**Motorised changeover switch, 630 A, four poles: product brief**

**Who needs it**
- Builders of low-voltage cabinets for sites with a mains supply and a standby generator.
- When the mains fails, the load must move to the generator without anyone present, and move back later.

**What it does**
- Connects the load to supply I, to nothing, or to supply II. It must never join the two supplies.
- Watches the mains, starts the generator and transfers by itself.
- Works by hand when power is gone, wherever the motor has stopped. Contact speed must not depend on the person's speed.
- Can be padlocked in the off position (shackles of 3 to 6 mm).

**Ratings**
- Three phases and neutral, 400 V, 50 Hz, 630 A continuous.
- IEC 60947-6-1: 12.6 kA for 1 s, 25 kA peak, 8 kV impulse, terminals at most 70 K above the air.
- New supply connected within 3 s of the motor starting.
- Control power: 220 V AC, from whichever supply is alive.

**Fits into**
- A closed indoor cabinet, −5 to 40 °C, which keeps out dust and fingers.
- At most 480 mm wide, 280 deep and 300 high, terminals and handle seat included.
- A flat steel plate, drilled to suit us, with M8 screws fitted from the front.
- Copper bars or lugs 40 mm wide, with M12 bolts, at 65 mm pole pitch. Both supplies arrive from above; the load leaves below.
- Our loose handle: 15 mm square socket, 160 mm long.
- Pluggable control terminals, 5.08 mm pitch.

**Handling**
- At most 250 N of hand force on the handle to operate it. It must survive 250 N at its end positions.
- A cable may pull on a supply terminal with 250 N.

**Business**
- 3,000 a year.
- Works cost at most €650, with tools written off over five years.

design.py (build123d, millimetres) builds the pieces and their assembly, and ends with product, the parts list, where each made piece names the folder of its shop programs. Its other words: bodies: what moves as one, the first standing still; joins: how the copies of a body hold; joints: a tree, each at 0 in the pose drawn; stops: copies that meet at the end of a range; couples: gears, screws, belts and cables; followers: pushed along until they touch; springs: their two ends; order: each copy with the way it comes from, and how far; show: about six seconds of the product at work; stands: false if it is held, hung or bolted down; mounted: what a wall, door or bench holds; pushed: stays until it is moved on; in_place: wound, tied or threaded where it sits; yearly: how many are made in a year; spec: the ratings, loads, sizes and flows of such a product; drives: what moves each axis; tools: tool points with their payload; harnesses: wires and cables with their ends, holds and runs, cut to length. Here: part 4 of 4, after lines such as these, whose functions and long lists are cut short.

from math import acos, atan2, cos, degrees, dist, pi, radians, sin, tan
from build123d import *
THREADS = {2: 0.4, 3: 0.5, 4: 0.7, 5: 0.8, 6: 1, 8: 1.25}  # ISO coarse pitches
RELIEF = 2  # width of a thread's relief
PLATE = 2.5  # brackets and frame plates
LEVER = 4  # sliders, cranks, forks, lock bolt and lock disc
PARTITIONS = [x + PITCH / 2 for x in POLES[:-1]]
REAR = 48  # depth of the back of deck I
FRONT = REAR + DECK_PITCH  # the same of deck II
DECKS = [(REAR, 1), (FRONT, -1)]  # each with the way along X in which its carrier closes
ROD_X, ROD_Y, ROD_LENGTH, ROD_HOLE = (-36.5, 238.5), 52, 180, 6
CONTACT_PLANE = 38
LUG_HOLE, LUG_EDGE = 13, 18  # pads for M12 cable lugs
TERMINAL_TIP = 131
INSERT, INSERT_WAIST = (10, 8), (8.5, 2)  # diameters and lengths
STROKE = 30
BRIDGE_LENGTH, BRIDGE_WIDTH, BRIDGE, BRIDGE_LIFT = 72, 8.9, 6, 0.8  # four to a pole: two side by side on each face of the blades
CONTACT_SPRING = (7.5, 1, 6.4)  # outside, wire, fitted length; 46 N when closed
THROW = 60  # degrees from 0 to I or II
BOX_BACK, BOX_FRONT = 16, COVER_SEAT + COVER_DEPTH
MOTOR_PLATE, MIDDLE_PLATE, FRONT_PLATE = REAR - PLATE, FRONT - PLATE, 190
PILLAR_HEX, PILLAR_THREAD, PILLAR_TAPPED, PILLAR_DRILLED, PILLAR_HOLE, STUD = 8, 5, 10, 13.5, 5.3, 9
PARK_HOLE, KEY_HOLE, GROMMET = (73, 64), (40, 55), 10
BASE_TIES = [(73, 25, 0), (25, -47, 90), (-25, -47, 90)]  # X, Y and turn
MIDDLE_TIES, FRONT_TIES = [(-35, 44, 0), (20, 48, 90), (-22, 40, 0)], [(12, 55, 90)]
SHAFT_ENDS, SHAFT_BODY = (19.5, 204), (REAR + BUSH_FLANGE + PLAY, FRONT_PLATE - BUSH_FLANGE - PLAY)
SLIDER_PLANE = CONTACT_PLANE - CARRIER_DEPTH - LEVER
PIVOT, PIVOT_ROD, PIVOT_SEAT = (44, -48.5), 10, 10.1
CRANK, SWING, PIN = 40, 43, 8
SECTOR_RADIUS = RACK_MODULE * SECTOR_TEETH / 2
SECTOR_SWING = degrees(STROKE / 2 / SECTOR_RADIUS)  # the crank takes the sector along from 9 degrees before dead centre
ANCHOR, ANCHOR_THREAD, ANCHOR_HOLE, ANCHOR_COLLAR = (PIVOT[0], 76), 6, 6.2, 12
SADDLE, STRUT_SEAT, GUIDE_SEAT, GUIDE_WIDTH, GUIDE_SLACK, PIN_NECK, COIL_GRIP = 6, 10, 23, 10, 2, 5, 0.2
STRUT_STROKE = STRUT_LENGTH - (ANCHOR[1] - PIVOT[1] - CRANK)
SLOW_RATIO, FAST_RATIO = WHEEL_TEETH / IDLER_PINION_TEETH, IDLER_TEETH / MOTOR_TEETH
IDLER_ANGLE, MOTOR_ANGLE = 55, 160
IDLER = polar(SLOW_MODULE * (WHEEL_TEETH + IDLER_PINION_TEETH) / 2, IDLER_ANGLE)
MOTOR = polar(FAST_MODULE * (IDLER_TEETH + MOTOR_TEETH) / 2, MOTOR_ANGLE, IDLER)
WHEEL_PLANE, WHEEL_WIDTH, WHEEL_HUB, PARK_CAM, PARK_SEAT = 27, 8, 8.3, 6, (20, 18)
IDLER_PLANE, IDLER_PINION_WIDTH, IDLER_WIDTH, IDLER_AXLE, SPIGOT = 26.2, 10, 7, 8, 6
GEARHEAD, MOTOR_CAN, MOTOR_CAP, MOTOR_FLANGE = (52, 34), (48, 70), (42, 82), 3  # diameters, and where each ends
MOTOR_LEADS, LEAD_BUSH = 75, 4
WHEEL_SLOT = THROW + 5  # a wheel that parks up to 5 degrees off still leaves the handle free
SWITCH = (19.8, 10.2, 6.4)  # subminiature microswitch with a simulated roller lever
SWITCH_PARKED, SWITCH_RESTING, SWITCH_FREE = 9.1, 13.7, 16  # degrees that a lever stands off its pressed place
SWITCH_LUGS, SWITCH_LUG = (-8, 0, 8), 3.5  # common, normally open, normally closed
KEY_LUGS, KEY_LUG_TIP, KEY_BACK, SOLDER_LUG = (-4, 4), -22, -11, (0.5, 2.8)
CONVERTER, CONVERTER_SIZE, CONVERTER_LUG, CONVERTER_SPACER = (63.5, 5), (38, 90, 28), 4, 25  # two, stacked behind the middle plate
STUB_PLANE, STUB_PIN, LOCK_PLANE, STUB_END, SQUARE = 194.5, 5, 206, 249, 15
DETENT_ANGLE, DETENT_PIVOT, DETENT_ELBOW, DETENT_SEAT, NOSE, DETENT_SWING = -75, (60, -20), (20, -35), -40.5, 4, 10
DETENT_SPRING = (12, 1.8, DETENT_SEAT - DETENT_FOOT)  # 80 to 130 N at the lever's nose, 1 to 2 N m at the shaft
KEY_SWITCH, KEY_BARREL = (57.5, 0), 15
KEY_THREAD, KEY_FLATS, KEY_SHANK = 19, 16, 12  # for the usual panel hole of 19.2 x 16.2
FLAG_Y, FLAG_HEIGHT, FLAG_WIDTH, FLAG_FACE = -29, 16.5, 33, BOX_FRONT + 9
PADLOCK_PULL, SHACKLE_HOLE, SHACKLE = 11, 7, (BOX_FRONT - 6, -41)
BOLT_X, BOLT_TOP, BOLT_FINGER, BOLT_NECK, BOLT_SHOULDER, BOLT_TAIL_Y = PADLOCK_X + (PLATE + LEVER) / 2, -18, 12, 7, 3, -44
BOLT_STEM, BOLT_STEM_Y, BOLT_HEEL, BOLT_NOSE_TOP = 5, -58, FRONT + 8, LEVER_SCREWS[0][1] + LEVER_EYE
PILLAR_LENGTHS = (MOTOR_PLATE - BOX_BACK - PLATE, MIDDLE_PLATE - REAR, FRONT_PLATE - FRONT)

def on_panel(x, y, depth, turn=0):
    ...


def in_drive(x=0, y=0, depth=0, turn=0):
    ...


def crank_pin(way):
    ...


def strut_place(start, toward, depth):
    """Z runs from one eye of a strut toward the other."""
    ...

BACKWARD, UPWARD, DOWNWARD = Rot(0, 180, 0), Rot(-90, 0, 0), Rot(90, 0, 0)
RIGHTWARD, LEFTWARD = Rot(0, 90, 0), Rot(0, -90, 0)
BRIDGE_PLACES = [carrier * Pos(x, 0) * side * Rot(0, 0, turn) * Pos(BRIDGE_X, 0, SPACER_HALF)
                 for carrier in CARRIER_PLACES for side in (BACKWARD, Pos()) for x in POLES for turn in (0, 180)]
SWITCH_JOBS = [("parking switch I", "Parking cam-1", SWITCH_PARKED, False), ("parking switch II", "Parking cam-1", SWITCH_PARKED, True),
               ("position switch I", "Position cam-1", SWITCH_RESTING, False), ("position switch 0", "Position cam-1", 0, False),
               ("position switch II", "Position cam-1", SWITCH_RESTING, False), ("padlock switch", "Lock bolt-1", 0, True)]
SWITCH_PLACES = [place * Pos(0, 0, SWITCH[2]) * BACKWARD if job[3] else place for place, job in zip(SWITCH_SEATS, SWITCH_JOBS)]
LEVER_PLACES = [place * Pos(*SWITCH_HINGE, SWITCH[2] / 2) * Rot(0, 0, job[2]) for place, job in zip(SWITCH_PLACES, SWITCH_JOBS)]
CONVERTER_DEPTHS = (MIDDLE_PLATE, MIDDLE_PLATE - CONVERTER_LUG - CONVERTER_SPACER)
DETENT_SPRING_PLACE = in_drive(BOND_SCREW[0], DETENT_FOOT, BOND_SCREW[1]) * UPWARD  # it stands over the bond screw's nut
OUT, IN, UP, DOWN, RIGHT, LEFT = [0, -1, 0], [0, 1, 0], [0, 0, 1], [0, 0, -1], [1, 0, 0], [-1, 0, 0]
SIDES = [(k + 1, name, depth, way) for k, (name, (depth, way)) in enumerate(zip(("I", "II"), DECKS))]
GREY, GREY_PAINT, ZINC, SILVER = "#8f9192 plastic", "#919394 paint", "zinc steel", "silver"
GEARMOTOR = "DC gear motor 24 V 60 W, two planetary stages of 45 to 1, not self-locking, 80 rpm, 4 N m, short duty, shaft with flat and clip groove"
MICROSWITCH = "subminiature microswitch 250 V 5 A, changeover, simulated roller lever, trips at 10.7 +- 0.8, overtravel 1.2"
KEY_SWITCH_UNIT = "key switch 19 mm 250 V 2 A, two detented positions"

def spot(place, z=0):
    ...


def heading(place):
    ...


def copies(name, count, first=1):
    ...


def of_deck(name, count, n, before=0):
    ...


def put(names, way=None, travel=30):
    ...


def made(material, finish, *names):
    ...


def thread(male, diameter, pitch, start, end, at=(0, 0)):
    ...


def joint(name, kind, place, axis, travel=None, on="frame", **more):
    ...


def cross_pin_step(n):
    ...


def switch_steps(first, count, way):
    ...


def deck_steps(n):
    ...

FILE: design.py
def mechanism_steps(n, depth, way):
    along = heading(strut_place(ANCHOR, crank_pin(way), depth))
    clear = SHAFT_ENDS[1] - depth
    return [
        {"group": f"crank {n}", "steps": [put(f"Crank-{n}"), put(f"Crank pin-{n}", IN), put([f"Crank hub-{n}", f"Sector pin-{n}"], OUT)]},
        # A jig squeezes the spring while the crank pin goes through the guide's slot
        {"group": f"toggle {n}", "steps": [
            put(f"Spring guide-{n}"), put(f"Toggle spring-{n}", along, 95), put(f"Spring saddle-{n}", along),
            put(f"@crank {n}", OUT), put(f"Pin clip-{n}", DOWN, 12), put(f"Sector-{n}", OUT)]},
        put(f"Hub clip-{2 * n - 1}", DOWN, 15), put(f"@toggle {n}", OUT, clear), put(f"Anchor clip-{n}", UP, 12),
        *deck_steps(n), put(f"@deck {n}", OUT, clear),
        put(f"Fork-{n}", OUT, clear), put(f"Hub washer-{n}", OUT, clear), put(f"Hub clip-{2 * n}", DOWN, 15),
        {"group": f"disc {n}", "steps": [put(f"Drive disc-{n}"), put(f"Disc pin-{n}", OUT)]},
        put(f"@disc {n}", OUT, clear), cross_pin_step(n + 1)]


def via(x, y, depth):
    return spot(in_drive(x, y, depth))


def plug(reference, **more):
    """Every plug is pushed on while the board is held above the frame; the leads are long enough to lift it again for its fuses."""
    return {"board": "Control board-1", "ref": reference, **more}


def wire_end(copy, by, place, pitch):
    """The wires leave along the place's Z, side by side along its X."""
    return {"on": copy, "by": by, "at": spot(place), "out": heading(place), "row": heading(place * RIGHTWARD), "pitch": pitch}


def switch_lugs(n):
    tips = SWITCH_PLACES[n - 1] * Pos(0, -SWITCH[1] - SWITCH_LUG, SWITCH[2] / 2) * DOWNWARD
    return {**wire_end(f"Microswitch-{n}", "solder", tips, SWITCH_LUGS[-1]), "pins": {pin: spot(tips * Pos(x, 0)) for pin, x in zip(("COM", "NO", "NC"), SWITCH_LUGS)}}


def converter_leads(n, mains):
    """The mains leads leave its left side, the 24 V leads its top."""
    width, length, height = CONVERTER_SIZE
    middle = in_drive(*CONVERTER, CONVERTER_DEPTHS[n - 1] - height / 2)
    return wire_end(f"Converter-{n}", "lead", middle * (Pos(-width / 2, length / 3) * LEFTWARD if mains else Pos(-width / 4, length / 2) * UPWARD), 3)


def cable_tie(plate, face, bridge):
    place = in_drive(*bridge[:2], face, bridge[2])
    return {"tie": plate, "at": spot(place), "along": heading(place * UPWARD)}


def wires(size, amps, *rows):
    """Each row: net, pin of the board's plug, far end, colour."""
    return [[net, f"plug.{pin}", end, f"{size} {colour}", amps] for net, pin, end, colour in rows]


pieces = {
    **made("BMC", GREY, "Deck base", "Deck lid", "Rear lid", "Back shell", "Support"),
    **made("BMC", "#d8d4c8 plastic", "Contact carrier", "Bridge spacer", "Carrier cap"),
    **made("PC-ABS V0", GREY, "Inner cover", "Front cover"),
    **made("PC-ABS V0", "#a0a2a3 plastic", "Left end cap", "Right end cap"),
    **made("PC", "#bdbebf plastic", "Fascia"),
    **made("PET", "#d5e6df plastic", "Rating label"),
    **made("PC V0", "black plastic", "Cover liner"),
    **made("PET", "#f7e03c plastic", "Padlock tag"),
    **made("PET", "#e9ebb4 plastic", "Warning label"),
    **made("ABS", "white plastic", "Pointer"),
    **made("PA6", "black plastic", "Position cam"),
    **made("rubber NBR", "black rubber", "Buffer"),
    **made("copper ETP", SILVER, "Rear terminal", "Front terminal", "Load terminal", "Neutral terminal", "Output contact", "Neutral contact", "Load bar", "Neutral link", "Contact bridge"),
    **made("steel DC01", GREY_PAINT, "Left bracket", "Right bracket", "Drive front", "Drive cover", "Drive tray"),
    **made("structural steel S355", "#e0201c paint", "Padlock lever"),
    **made("steel DC01", ZINC, "Drive base", "Arc plate"),
    **made("structural steel S355", ZINC, "Parking cam", "Drive dog", "Motor plate", "Middle plate", "Front plate", "Spring guide", "Lock bolt"),
    **made("steel C45", "blackened steel", "Slider", "Fork", "Crank pin", "Lock disc", "Detent lever"),
    **made("alloy steel 42CrMo4", "blackened steel", "Crank", "Drive wheel", "Idler pinion", "Idler wheel", "Motor pinion"),
    **made("alloy steel 42CrMo4", ZINC, "Main shaft", "Pivot rod"),
    **made("steel C45", ZINC, "Anchor stud", "Detent stud", "Idler axle"),
    **made("steel C45", "chrome", "Handle stub"),
    **made("sintered steel", "blackened steel", "Drive disc", "Sector", "Spring saddle", "Crank hub"),
    **made("free-cutting steel 11SMnPb30", ZINC, "Rear pillar", "Middle pillar", "Front pillar"),
    **made("spring steel", "steel", "Contact spring", "Toggle spring", "Detent spring", "Return spring"),
    **made("FR4", "green plastic", "Control board"),
    "Motor case": {"bought": GEARMOTOR, "finish": ZINC, "material": "steel", "grams": 800},
    "Motor shaft": {"bought": GEARMOTOR, "finish": "steel", "material": "steel", "grams": 10},
    "Converter": {"bought": "encapsulated AC-DC converter, 85 to 305 V in, 24 V 2.5 A out, 4 kV isolation, with lugs and leads", "finish": "black plastic", "material": "PBT-GF30 V0", "grams": 170},
    "Converter spacer": {"bought": "spacer tube 4.3 x 8 x 25", "finish": ZINC, "material": "steel", "grams": 7},
    "Insert": {"bought": "knurled moulding insert M6, 10 x 8", "finish": "brass", "material": "brass", "grams": 3.3, "threads": [thread(False, 6, THREADS[6], 0, -INSERT[1])]},
    "Microswitch": {"bought": MICROSWITCH, "finish": "black plastic", "material": "PBT-GF30 V0", "grams": 1.6},
    "Switch lever": {"bought": MICROSWITCH, "finish": "steel", "material": "stainless steel 304", "grams": 0.2},
    "Key switch": {"bought": KEY_SWITCH_UNIT, "finish": "chrome", "material": "zinc", "grams": 24, "threads": [thread(True, KEY_THREAD, 1, 0, KEY_BACK)]},
    "Key contacts": {"bought": KEY_SWITCH_UNIT, "finish": "black plastic", "material": "PBT-GF30 V0", "grams": 2},
    "Key barrel": {"bought": KEY_SWITCH_UNIT, "finish": "chrome", "material": "zinc", "grams": 10},
    "Key switch nut": {"bought": "panel nut M19x1", "finish": ZINC, "material": "steel", "grams": 3, "threads": [thread(False, KEY_THREAD, 1, 0, 3)]},
    "Key bow": {"bought": "key for the key switch", "finish": "black plastic", "material": "PP", "grams": 2},
    "Key blade": {"bought": "key for the key switch", "finish": "brass", "material": "brass", "grams": 1.2},
    "Key ring": {"bought": "split key ring 21 mm", "finish": "steel", "material": "spring steel", "grams": 0.5},
    "Key tie": {"bought": "cable tie 2.5 x 100", "finish": "white plastic", "material": "PA6", "grams": 0.3, "flexible": True},
    "Signal header": {"bought": "pluggable terminal header 5.08, 7 ways, 300 V 12 A", "finish": "#3fae3a plastic", "material": "PA6 V0", "grams": 3},
    "Supply header": {"bought": "pluggable terminal header 5.08, 9 ways, 300 V 12 A", "finish": "#3fae3a plastic", "material": "PA6 V0", "grams": 4},
    "Bush": {"bought": "flanged sintered bronze bush 12 x 16 x 5.5, oiled", "finish": "bronze", "material": "sintered bronze", "grams": 5},
    "Grommet": {"bought": "rubber grommet 7 for a 10 hole", "finish": "black rubber", "material": "rubber", "grams": 1},
    "Cross pin": {"bought": "coiled spring pin ISO 8750, 5 x 24", "finish": "blackened steel", "material": "spring steel", "grams": 2.3},
    "Hub washer": {"bought": "small washer ISO 7092, 10.5 x 18 x 1.6", "finish": ZINC, "material": "steel", "grams": 2.1},
    "Disc pin": {"bought": "hardened dowel pin ISO 8734 A, 8 x 16", "finish": "steel", "material": "hardened steel", "grams": 6.3},
    "Sector pin": {"bought": "hardened dowel pin ISO 8734 A, 8 x 10", "finish": "steel", "material": "hardened steel", "grams": 3.9},
    "Switch washer": {"bought": "spacer washer 2.2 x 5 x 1", "finish": ZINC, "material": "steel", "grams": 0.1},
    "Conical washer": {"bought": "conical contact washer NF E 25-511 Z, M6, 6.1 x 12 x 1.2", "finish": ZINC, "material": "spring steel", "grams": 1},  # drawn flat, as tightened
    **{name: {"bought": size, "flexible": True} for name, size in (("Hub clip", "DIN6799 8"), ("Anchor clip", "DIN6799 6"), ("Pinion clip", "DIN6799 6"), ("Pin clip", "DIN6799 4"))},
    **{name: {"bought": size} for name, size in (
        ("Deck screw", "TAPPING 4.2x16"), ("Carrier screw", "TAPPING 3.5x16"), ("Frame screw", "ISO7045 M5x10"), ("Bracket screw", "ISO7045 M5x12"), ("Pan screw", "ISO7045 M4x8"),
        ("Board screw", "ISO7045 M3x8"), ("Switch screw", "ISO7045 M2x10"), ("Cover screw", "ISO10642 M4x8"), ("Link bolt", "ISO4017 M6x14"),
        ("Terminal bolt", "ISO4017 M6x20"), ("Earth bolt", "ISO4017 M6x12"), ("Earth washer", "ISO7089 M6"), ("Earth nut", "CLINCH M6"),
        ("Tie rod", f"ROD M5x{ROD_LENGTH}"), ("Nut", "ISO7040 M5"), ("Anchor nut", "ISO4032 M6"),
        ("Rod washer", "ISO7089 M5"), ("Standoff", "STANDOFF M3x8"), ("Clinch nut", "CLINCH M4"),
        ("Slider screw, thread lock", "ISO7045 M3x25"), ("Motor screw, thread lock", "ISO7045 M4x8"), ("Lever screw, thread lock", "ISO7045 M3x8"),
        ("Converter screw", "ISO7045 M4x40"), ("Dog pin", "ISO2338 8x22"))},
}
for name, length in zip(("Rear pillar", "Middle pillar", "Front pillar"), PILLAR_LENGTHS):
    ends = [(False, length, length - PILLAR_TAPPED), (False, 0, PILLAR_TAPPED) if name == "Rear pillar" else (True, -RELIEF, -STUD)]
    pieces[name]["threads"] = [thread(male, PILLAR_THREAD, THREADS[PILLAR_THREAD], start, end) for male, start, end in ends]

MOTOR_IDLE, MOTOR_THROW = (turn * SLOW_RATIO * FAST_RATIO for turn in (WHEEL_SLOT, WHEEL_SLOT + THROW))
STRUT_SWING = 2 * degrees(atan2(ANCHOR[0] - crank_pin(1)[0], ANCHOR[1] - crank_pin(1)[1]))
# Each bridge with its number, its deck's number and name, and the terminal that it meets
BRIDGES = [(k + 1, place, *SIDES[k // 16][:2], f"{('Rear', 'Front')[k // 16]} terminal-{k // 2 % 4 + 1}") for k, place in enumerate(BRIDGE_PLACES)]

MAINS_WIRE, POWER_WIRE, SIGNAL_WIRE, BUNDLE = ("0.5 mm2", 0.6), ("0.5 mm2", 2.5), ("AWG24", 0.02), 2  # a bundle's middle lies so far off its plate
KEY_LUG_EDGES = in_drive(*KEY_SWITCH, BOX_FRONT + KEY_LUG_TIP) * Pos(0, SOLDER_LUG[1] / 2, 1.5) * UPWARD
harnesses = [
    {"name": "Motor leads", "after": "Earth bolt-1",
     "ends": {"plug": plug("J3"), "motor": wire_end("Motor case-1", "lead", in_drive(*MOTOR, REAR + MOTOR_LEADS) * Pos(MOTOR_CAP[0] / 2 + LEAD_BUSH, 0) * RIGHTWARD, 2)},
     "runs": [["motor", 135, via(22, 32, 112), via(20, 34, 90), "plug"]],
     "wires": wires(*POWER_WIRE, ("MOTOR_A", 2, "motor.1", "red"), ("MOTOR_B", 1, "motor.2", "black"))},
    *[{"name": f"Mains leads {s}", "after": "Earth bolt-1",
       "ends": {"plug": plug(reference, keyed="no need: the two converters are alike, and either may take either supply"), "converter": converter_leads(n, mains=True)},
       "runs": [{"via": ["converter", 105, via(32, 30, depth), "plug"], "cover": "sleeve"}],
       "wires": wires(*MAINS_WIRE, (f"N{n}", 1, "converter.1", "blue"), (f"L{n}_FUSED", 3, "converter.2", "brown"))}
      for n, s, reference, depth in ((1, "I", "J4", 114), (2, "II", "J10", 90))],
    {"name": "24 V leads", "after": "Earth bolt-1",
     "ends": {"plug": plug("J9"), "I": converter_leads(1, mains=False), "II": converter_leads(2, mains=False)},
     "runs": [["I", 135, via(72, 58, 100), "plug"], ["II", 110, via(66, 45, 80), "plug"]],
     "wires": wires(*POWER_WIRE, ("DC_I", 4, "I.1", "red"), ("DC_II", 3, "II.1", "red"), ("GND", 2, "II.2", "black"), ("GND", 1, "I.2", "black"))},
    {"name": "Position switches", "after": "Switch screw-12",
     "ends": {"plug": plug("J5"), "at I": switch_lugs(3), "at 0": switch_lugs(4), "at II": switch_lugs(5)},
     "holds": {name: cable_tie("Middle plate-1", MIDDLE_PLATE - BUNDLE, bridge) for name, bridge in zip(("left", "right"), MIDDLE_TIES)},
     "runs": [["plug", 90, "left", 34, "at I"], ["plug", 95, "at 0"], ["plug", 90, "right", 65, via(41, 32, 144), "at II"]],
     "wires": wires(*SIGNAL_WIRE, ("+24V", 1, "at I.COM", "red"), ("AT_I", 2, "at I.NO", "yellow"), ("+24V", 3, "at 0.COM", "red"), ("AT_0", 4, "at 0.NO", "pink"),
                    ("+24V", 5, "at II.COM", "red"), ("AT_II", 6, "at II.NO", "violet"))},
    {"name": "Parking switches", "after": "Switch screw-4",
     "ends": {"plug": plug("J6", fitted_in_place=True), "past I": switch_lugs(1), "past II": switch_lugs(2)},
     "holds": {name: cable_tie("Drive base-1", BOX_BACK + PLATE + BUNDLE, bridge) for name, bridge in zip(("top", "right", "left"), BASE_TIES)},
     "runs": [["plug", 140, via(72, 55, 84), via(72, 35, 76), via(*PARK_HOLE, REAR + 6), via(*PARK_HOLE, MOTOR_PLATE - 4), "top", 78, "past I"],
              ["top", 100, via(55, -28, 21), "right", 52, "left", 55, via(-41, -28, 21), "past II"]],
     "wires": wires(*SIGNAL_WIRE, ("+24V", 1, "past I.COM", "red"), ("PAST_I", 2, "past I.NO", "yellow"), ("+24V", 3, "past II.COM", "red"), ("PAST_II", 4, "past II.NO", "violet"))},
    {"name": "Padlock switch", "after": "Switch screw-12",
     "ends": {"plug": plug("J7"), "switch": switch_lugs(6)},
     "holds": {"tie": cable_tie("Middle plate-1", FRONT + BUNDLE, MIDDLE_TIES[2])},
     "runs": [["plug", 105, "tie", 45, "switch"]],
     "wires": wires(*SIGNAL_WIRE, ("+24V", 1, "switch.COM", "red"), ("UNLOCKED", 3, "switch.NO", "white"))},
    {"name": "Key switch", "after": "Earth bolt-1",
     "ends": {"plug": plug("J8"), "switch": wire_end("Key contacts-1", "solder", KEY_LUG_EDGES, 2 * KEY_LUGS[1])},
     "holds": {"tie": cable_tie("Front plate-1", FRONT_PLATE - BUNDLE, FRONT_TIES[0])},
     "runs": [["plug", 90, "tie", 120, via(*KEY_HOLE, FRONT_PLATE - 4), via(*KEY_HOLE, FRONT_PLATE + 7), via(66, 40, 202), "switch"]],
     "wires": wires(*SIGNAL_WIRE, ("UNLOCKED", 1, "switch.1", "white"), ("ENABLE", 2, "switch.2", "grey"))},
]

product = {
    "name": "Motorized changeover switch-disconnector, 4 poles, 630 A",
    "yearly": 3000,
    "pieces": pieces,
    "bodies": {
        "frame": ["Drive base-1"],
        "drive wheel": ["Drive wheel-1", "Parking cam-1"],
        "idler": ["Idler pinion-1", "Idler wheel-1"],
        "motor": ["Motor shaft-1", "Motor pinion-1"],
        "main shaft": ["Main shaft-1", "Drive dog-1", "Dog pin-1", "Position cam-1", "Handle stub-1", "Lock disc-1", "Pointer-1",
                       *copies("Drive disc", 2), *copies("Disc pin", 2), *copies("Cross pin", 5)],
        **{f"crank {s}": [f"Crank-{n}", f"Crank hub-{n}", f"Crank pin-{n}", f"Pin clip-{n}", f"Sector pin-{n}", f"Fork-{n}"] for n, s, _, _ in SIDES},
        **{f"sector {s}": [f"Sector-{n}"] for n, s, _, _ in SIDES},
        **{f"spring guide {s}": [f"Spring guide-{n}"] for n, s, _, _ in SIDES},
        # Each spring stands with the body at one of its ends; it shortens between the two seats named under "springs"
        **{f"spring saddle {s}": [f"Spring saddle-{n}", f"Toggle spring-{n}"] for n, s, _, _ in SIDES},
        **{f"carrier {s}": [f"Contact carrier-{n}", f"Bridge spacer-{n}", f"Carrier cap-{n}", f"Slider-{n}", f"Slider screw, thread lock-{n}",
                            *of_deck("Carrier screw", 2, n), *of_deck("Contact spring", 16, n)] for n, s, _, _ in SIDES},
        **{f"bridge {k}": [f"Contact bridge-{k}"] for k, *_ in BRIDGES},
        "padlock lever": ["Padlock lever-1", "Lock bolt-1", "Padlock tag-1", *copies("Lever screw, thread lock", 2)],
        "key": ["Key barrel-1"],
        "detent": ["Detent lever-1"],
        **{job[0]: [f"Switch lever-{k + 1}"] for k, job in enumerate(SWITCH_JOBS)},
    },
    # Of the press joins, nuts and standoffs are clinched, arc plates barbed, and end caps and pointer held by crush ribs
    "joins": [
        *[[a, b, "press"] for n in (1, 2) for a, b in (
            (f"Crank-{n}", f"Crank hub-{n}"), (f"Crank pin-{n}", f"Crank-{n}"), (f"Disc pin-{n}", f"Drive disc-{n}"),
            (f"Sector pin-{n}", f"Crank-{n}"), (f"Toggle spring-{n}", f"Spring saddle-{n}"), (f"Clinch nut-{n}", "Drive tray-1"))],
        *[[standoff, "Middle plate-1", "press"] for standoff in copies("Standoff", 3, 2)],
        *[[plate, f"Deck base-{n}", "press"] for n in (1, 2) for plate in of_deck("Arc plate", 24, n)],
        *[[nut, "Drive base-1", "press"] for nut in (*copies("Clinch nut", 4, 3), "Earth nut-1")],
        *[[nut, plate, "press"] for plate, count, first in (("Front plate-1", 5, 7), ("Middle plate-1", 2, 12), ("Motor plate-1", 2, 14)) for nut in copies("Clinch nut", count, first)],
        *[[f"Deck base-{n}", insert, "overmould"] for n in (1, 2) for insert in of_deck("Insert", 16, n)],
        *[[pin, "Main shaft-1", "press"] for pin in copies("Cross pin", 5)],
        *[[a, b, "press"] for a, b in (
            ("Dog pin-1", "Drive dog-1"), ("Parking cam-1", "Drive wheel-1"), ("Idler wheel-1", "Idler pinion-1"),
            ("Lock disc-1", "Handle stub-1"), ("Pointer-1", "Handle stub-1"), ("Bush-1", "Motor plate-1"),
            ("Bush-2", "Front plate-1"), ("Standoff-1", "Motor plate-1"), ("Left end cap-1", "Deck base-2"), ("Right end cap-1", "Deck base-2"))],
        ["Fascia-1", "Front cover-1", "glue"], ["Rating label-1", "Drive front-1", "glue"], ["Padlock tag-1", "Padlock lever-1", "glue"],
        ["Cover liner-1", "Drive cover-1", "glue"], ["Warning label-1", "Drive cover-1", "glue"],
        ["Signal header-1", "Control board-1", "solder"], ["Supply header-1", "Control board-1", "solder"],
        ["Key tie-1", "Front terminal-3", "tie"], ["Key tie-1", "Key ring-1", "tie"], *[["Key ring-1", bow, "linked"] for bow in copies("Key bow", 2)],
    ],
    "joints": [
        joint("drive wheel", "hinge", in_drive(depth=WHEEL_PLANE), OUT),
        joint("idler", "hinge", in_drive(*IDLER, IDLER_PLANE), OUT),
        joint("motor", "hinge", in_drive(*MOTOR, REAR), OUT, (-MOTOR_THROW, MOTOR_THROW)),
        joint("main shaft", "hinge", in_drive(depth=FRONT_PLATE), OUT, (-THROW, THROW), holds_by=["Detent lever-1", "Lock disc-1"]),
        *[j for _, s, depth, way in SIDES for j in (
            joint(f"crank {s}", "hinge", in_drive(*PIVOT, depth + SLIDER_PLANE), [0, way, 0], (0, 2 * SWING)),
            joint(f"sector {s}", "hinge", in_drive(*PIVOT, depth + SLIDER_PLANE), [0, way, 0], (0, 2 * SECTOR_SWING)),
            joint(f"carrier {s}", "slide", on_panel(PARTITIONS[1], 0, depth + CONTACT_PLANE), [way, 0, 0], (0, STROKE)),
            joint(f"spring guide {s}", "hinge", strut_place(ANCHOR, crank_pin(way), depth), [0, -way, 0], (0, STRUT_SWING)),
            joint(f"spring saddle {s}", "slide", strut_place(crank_pin(way), ANCHOR, depth), heading(strut_place(crank_pin(way), ANCHOR, depth)), (0, STRUT_STROKE + 0.5), f"spring guide {s}"))],
        *[joint(f"bridge {k}", "slide", place, heading(place), (0, BRIDGE_LIFT), f"carrier {s}") for k, place, _, s, _ in BRIDGES],
        joint("padlock lever", "slide", in_drive(BOLT_X, FLAG_Y, FRONT_PLATE), OUT, (0, PADLOCK_PULL)),
        joint("key", "hinge", in_drive(*KEY_SWITCH, BOX_FRONT), IN, (0, 90), holds_by=["Key switch-1", "Key barrel-1"]),
        joint("detent", "hinge", in_drive(*DETENT_PIVOT, LOCK_PLANE + LEVER / 2), OUT, (0, DETENT_SWING)),
        *[joint(name, "hinge", place, heading(place), (-angle, SWITCH_FREE - angle)) for (name, _, angle, _), place in zip(SWITCH_JOBS, LEVER_PLACES)],
    ],
    "stops": [
        *[{"joint": "main shaft", "at": s * THROW, "between": ["Dog pin-1", "Motor plate-1"]} for s in (1, -1)],
        # At each snap the carrier runs up to 4.1 past its range, into the buffer
        *[{"joint": f"carrier {s}", "at": at, "between": [f"Contact carrier-{n}", stop]} for n, s, _, way in SIDES
          for at, stop in zip((0, STROKE)[::way], of_deck("Buffer", 2, n))],
        {"joint": "padlock lever", "at": 0, "between": ["Lock bolt-1", "Middle plate-1"]},
        {"joint": "padlock lever", "at": PADLOCK_PULL, "between": ["Lock bolt-1", "Front plate-1"]},
    ],
    "couples": [
        {"follows": "idler", "drive": "motor", "ratio": -1 / FAST_RATIO, "between": ["Idler wheel-1", "Motor pinion-1"]},
        {"follows": "drive wheel", "drive": "idler", "ratio": -1 / SLOW_RATIO, "between": ["Drive wheel-1", "Idler pinion-1"]},
        *[{"follows": f"carrier {s}", "drive": f"sector {s}", "ratio": radians(SECTOR_RADIUS), "between": [f"Slider-{n}", f"Sector-{n}"]} for n, s, _, _ in SIDES],
    ],
    "followers": [
        {"joint": "main shaft", "between": ["Dog pin-1", "Drive wheel-1"], "pushed": True},
        # The pin pushes the crank only to just past dead centre; from there the toggle spring throws it ahead
        *[{"joint": f"crank {s}", "between": [f"Fork-{n}", f"Disc pin-{n}"], "pushed": True} for n, s, _, _ in SIDES],
        *[{"joint": f"sector {s}", "between": [f"Sector-{n}", f"Sector pin-{n}"], "pushed": True} for n, s, _, _ in SIDES],
        *[{"joint": f"spring guide {s}", "between": [f"Spring guide-{n}", f"Crank pin-{n}"], "pushed": True} for n, s, _, _ in SIDES],
        *[{"joint": f"spring saddle {s}", "between": [f"Spring saddle-{n}", f"Crank pin-{n}"], "toward": -1} for n, s, _, _ in SIDES],
        *[{"joint": f"bridge {k}", "between": [f"Contact bridge-{k}", blade_copy], "toward": -1} for k, _, _, _, blade_copy in BRIDGES],
        {"joint": "detent", "between": ["Detent lever-1", "Lock disc-1"], "toward": -1},
        *[{"joint": name, "between": [f"Switch lever-{k + 1}", cam], "toward": 1} for k, (name, cam, *_) in enumerate(SWITCH_JOBS)],
    ],
    "springs": [
        *[{"copy": f"Toggle spring-{n}", "from": [f"spring guide {s}", spot(strut_place(ANCHOR, crank_pin(way), depth), GUIDE_SEAT)],
           "to": [f"spring saddle {s}", spot(strut_place(crank_pin(way), ANCHOR, depth), STRUT_SEAT)]} for n, s, depth, way in SIDES],
        *[{"copy": f"Contact spring-{k}", "from": [f"bridge {k}", spot(place, BRIDGE)],
           "to": [f"carrier {s}", spot(place, BRIDGE + CONTACT_SPRING[2])]} for k, place, _, s, _ in BRIDGES],
        {"copy": "Detent spring-1", "from": ["frame", spot(DETENT_SPRING_PLACE)], "to": ["detent", spot(DETENT_SPRING_PLACE, DETENT_SPRING[2])]},
        {"copy": "Return spring-1", "from": ["padlock lever", spot(in_drive(BOLT_X, BOLT_STEM_Y, BOLT_HEEL))],
         "to": ["frame", spot(in_drive(BOLT_X, BOLT_STEM_Y, FRONT_PLATE))]},
    ],
    # Through 10.6 to 1, at 90%, the main shaft gets 38 N m (42 at the current limit) at 45 degrees a second; the other supply closes after 2.4 s.
    # Charging a toggle spring takes 24 N m, 28 with old grease. It gives the rack 190 N where the greased bridges climb the blades with 145 N.
    # On opening, the shaft slides the bridges 9 along the blades, 11.5 if these have run dry; the spring then parts them at 14, at 0.7 m/s.
    "drives": [{"joint": "motor", "by": ["Motor case-1", "Motor shaft-1"], "rated": 4, "peak": 4.4, "speed": 480, "brake": False}],
    "tools": [{"on": "Handle stub-1", "at": spot(in_drive(depth=STUB_END)), "payload_kg": 0.3}],  # the loose handle of manual use
    # Supplies: I at the rear terminals and II at the front ones, each 400 V, 630 A; the load leaves by the load terminals and the neutral terminal.
    # Control: 220 V, 0.6 A, 4 kV impulse, at the nine-way header: 1, 3, 6 the phases and 5 the neutral of supply I; 8 a phase and 9 the neutral of supply II.
    # Each supply feeds its own isolating converter (J4, J10) through a 2 A fuse that breaks 50 kA; only their 24 V outputs meet (J9), through diodes.
    # The board measures both supplies and runs the motor (J3, 24 V, 2.5 A) by the position switches (J5) and the parking switches (J6).
    # The padlock and key switches (J7, J8) drop a relay in the motor's lead: a handle then turns the idle motor with 5 N m, wherever it stopped.
    # Seven-way header: 1 and 2 start the generator; 3 closed to 4 (0 V) calls for 0; 5 to 7 signal I, 0 and II.
    # The earth lug goes between the earth bolt's washers and bonds the drive frame, its front and its covers; the cabinet's plate earths the left bracket.
    "harnesses": harnesses,
    # Blades, carriers, gears, forks, struts, pivots, the detent and the lock bolt are greased. Pillars, frame screws and anchor nuts are set with thread lock, switch screws with lacquer.
    # The cross pins are squeezed in and out with pin pliers, which bear on the hub alone.
    "order": [
        put("Motor plate-1"), put(copies("Clinch nut", 2, 14), IN), put("Bush-1", OUT), put("Grommet-1", OUT), put("Standoff-1", DOWN, 12), put("Anchor stud-1", OUT), put("Anchor nut-1", IN),
        {"group": "motor", "steps": [put(["Motor case-1", "Motor shaft-1"]), put("Motor pinion-1", IN), put("Pinion clip-1", heading(in_drive(turn=MOTOR_ANGLE) * RIGHTWARD), 12)]},
        put("@motor", OUT, 15), put(copies("Motor screw, thread lock", 2), OUT),
        put("Main shaft-1", OUT, 40),
        {"group": "dog", "steps": [put("Drive dog-1"), put("Dog pin-1", IN)]}, put("@dog", IN), cross_pin_step(1),
        {"group": "idler", "steps": [put("Idler pinion-1"), put("Idler wheel-1", OUT), put("Idler axle-1", IN)]}, put("@idler", IN),
        {"group": "wheel", "steps": [put("Drive wheel-1"), put("Parking cam-1", IN)]}, put("@wheel", IN),
        {"group": "base", "steps": [
            put("Drive base-1"), put(copies("Clinch nut", 2, 3), DOWN), put([*copies("Clinch nut", 2, 5), "Earth nut-1"], UP),
            *switch_steps(1, 2, OUT), put(copies("Rear pillar", 4), OUT), put(copies("Frame screw", 4), IN),
            put("Right bracket-1", IN), put(copies("Bracket screw", 2), IN), put(copies("Nut", 2, 9), OUT)]},
        put("@base", IN, 40), put(copies("Middle pillar", 4), OUT), put("Pivot rod-1", OUT),
        *mechanism_steps(1, *DECKS[0]),
        put("Position cam-1", OUT, 80), cross_pin_step(4), put(copies("Support", 2), OUT),
        {"group": "middle plate", "steps": [
            put("Middle plate-1"), put(copies("Clinch nut", 2, 12), OUT), put(copies("Standoff", 3, 2), DOWN, 12), put("Anchor stud-2", OUT), put("Anchor nut-2", IN),
            *switch_steps(3, 3, IN), *switch_steps(6, 1, OUT),
            put("Converter-1", IN), put(copies("Converter spacer", 2), IN), put("Converter-2", IN), put(copies("Converter screw", 2), IN, 45)]},
        put("@middle plate", OUT, 90), put(copies("Front pillar", 4), OUT),
        *mechanism_steps(2, *DECKS[1]),
        put("Lock bolt-1", OUT, 60), put("Return spring-1", OUT, 40),
        {"group": "front plate", "steps": [
            put("Front plate-1"), put(copies("Clinch nut", 2, 7), DOWN), put(copies("Clinch nut", 3, 9), UP),
            put("Bush-2", IN), put(["Grommet-2", "Detent stud-1"], OUT), put("Anchor nut-3", IN)]},
        put("@front plate", OUT, 50), put(copies("Frame screw", 4, 5), OUT),
        {"group": "stub", "steps": [put("Handle stub-1"), put("Lock disc-1", OUT, 50)]}, put("@stub", OUT, 40), cross_pin_step(5),
        put("Detent lever-1", OUT), put("Anchor clip-3", UP, 12), put("Detent spring-1", OUT),
        put("Left bracket-1", IN), put(copies("Tie rod", 4), OUT, ROD_LENGTH),
        put(copies("Rod washer", 4), IN, 10), put(copies("Nut", 4), IN, 10), put(copies("Rod washer", 4, 5), OUT), put(copies("Nut", 4, 5), OUT),
        put("Front cover-1", OUT), put(copies("Deck screw", 4, 25), OUT), put(["Left end cap-1", "Right end cap-1"], OUT), put("Fascia-1", OUT),
        put("Earth washer-1", DOWN), put(copies("Conical washer", 9), DOWN), put([*copies("Link bolt", 8), "Earth bolt-1"], DOWN),
        {"group": "board", "steps": [put("Control board-1"), put(["Signal header-1", "Supply header-1"], UP)]},
        put("@board", UP), put(copies("Board screw", 4), UP),
        {"group": "drive front", "steps": [put("Drive front-1"), put(["Key switch-1", "Key contacts-1", "Key barrel-1"], OUT), put("Key switch nut-1", IN), put("Rating label-1", OUT)]},
        put("@drive front", OUT, 60), put("Pan screw-7", DOWN),
        put("Pointer-1", OUT, 35), put("Padlock lever-1", OUT), put(copies("Lever screw, thread lock", 2), RIGHT), put("Padlock tag-1", OUT),
        {"group": "tray", "steps": [put("Drive tray-1"), put(copies("Clinch nut", 2), LEFT)]},
        put("@tray", DOWN, 180), put(copies("Pan screw", 4, 3), DOWN),
        {"group": "cover", "steps": [put("Drive cover-1"), put("Cover liner-1", DOWN, 180)]},
        put("@cover", UP, 180), put(copies("Cover screw", 4), UP), put(copies("Pan screw", 2), RIGHT), put("Warning label-1", UP),
        {"group": "keys", "steps": [put(copies("Key bow", 2) + copies("Key blade", 2)), {"put": ["Key ring-1"], "in_place": "opened"}]},
        put("@keys", UP, 70), {"put": ["Key tie-1"], "in_place": "tied"},
    ],
    "show": [
        {"move": {"key": 90, "padlock lever": PADLOCK_PULL}, "seconds": 0.75},
        {"move": {"key": 0, "padlock lever": 0}, "seconds": 0.75},
        {"move": {"motor": MOTOR_IDLE}, "seconds": 0.5, "steady": True},
        {"move": {"motor": MOTOR_THROW}, "seconds": 1.5, "steady": True},
        {"move": {"motor": MOTOR_THROW - 2 * MOTOR_IDLE}, "seconds": 1, "steady": True},
        {"move": {"motor": -MOTOR_THROW}, "seconds": 3, "steady": True},
    ],
    "stands": False,
    "mounted": ["Left bracket-1", "Right bracket-1"],
    "spec": {
        "size": [434, 249, 272],  # without the keys' tie
        "grams": 18000,
        "volts": 400, "amps": 630, "hz": 50, "ka": 12.6, "bil_kv": 8, "watts": 70, "watts_lost": 140, "cooling": "AN", "ip": 0,  # the watts are the drive's, at 220 V
        "work": [{"drive": "motor", "by": "motor", "out": "main shaft", "travel": 2 * THROW, "newtons": 28000, "rated": 4000}],
        # A hand's full force on the loose handle (250 N at 160 mm), and a cable's pull on a terminal
        "loads": [{"joint": "main shaft", "newton_metres": 40},
                  {"on": "Front terminal-1", "newtons": 250, "way": OUT, "at": spot(on_panel(0, TERMINAL_TIP - LUG_EDGE, FRONT + CONTACT_PLANE))}],
        "mates": [["Front terminal-1", "lug M12"], ["Rear terminal-1", "lug M12"], ["Load terminal-1", "lug M12"], ["Neutral terminal-1", "lug M12"]],
    },
}
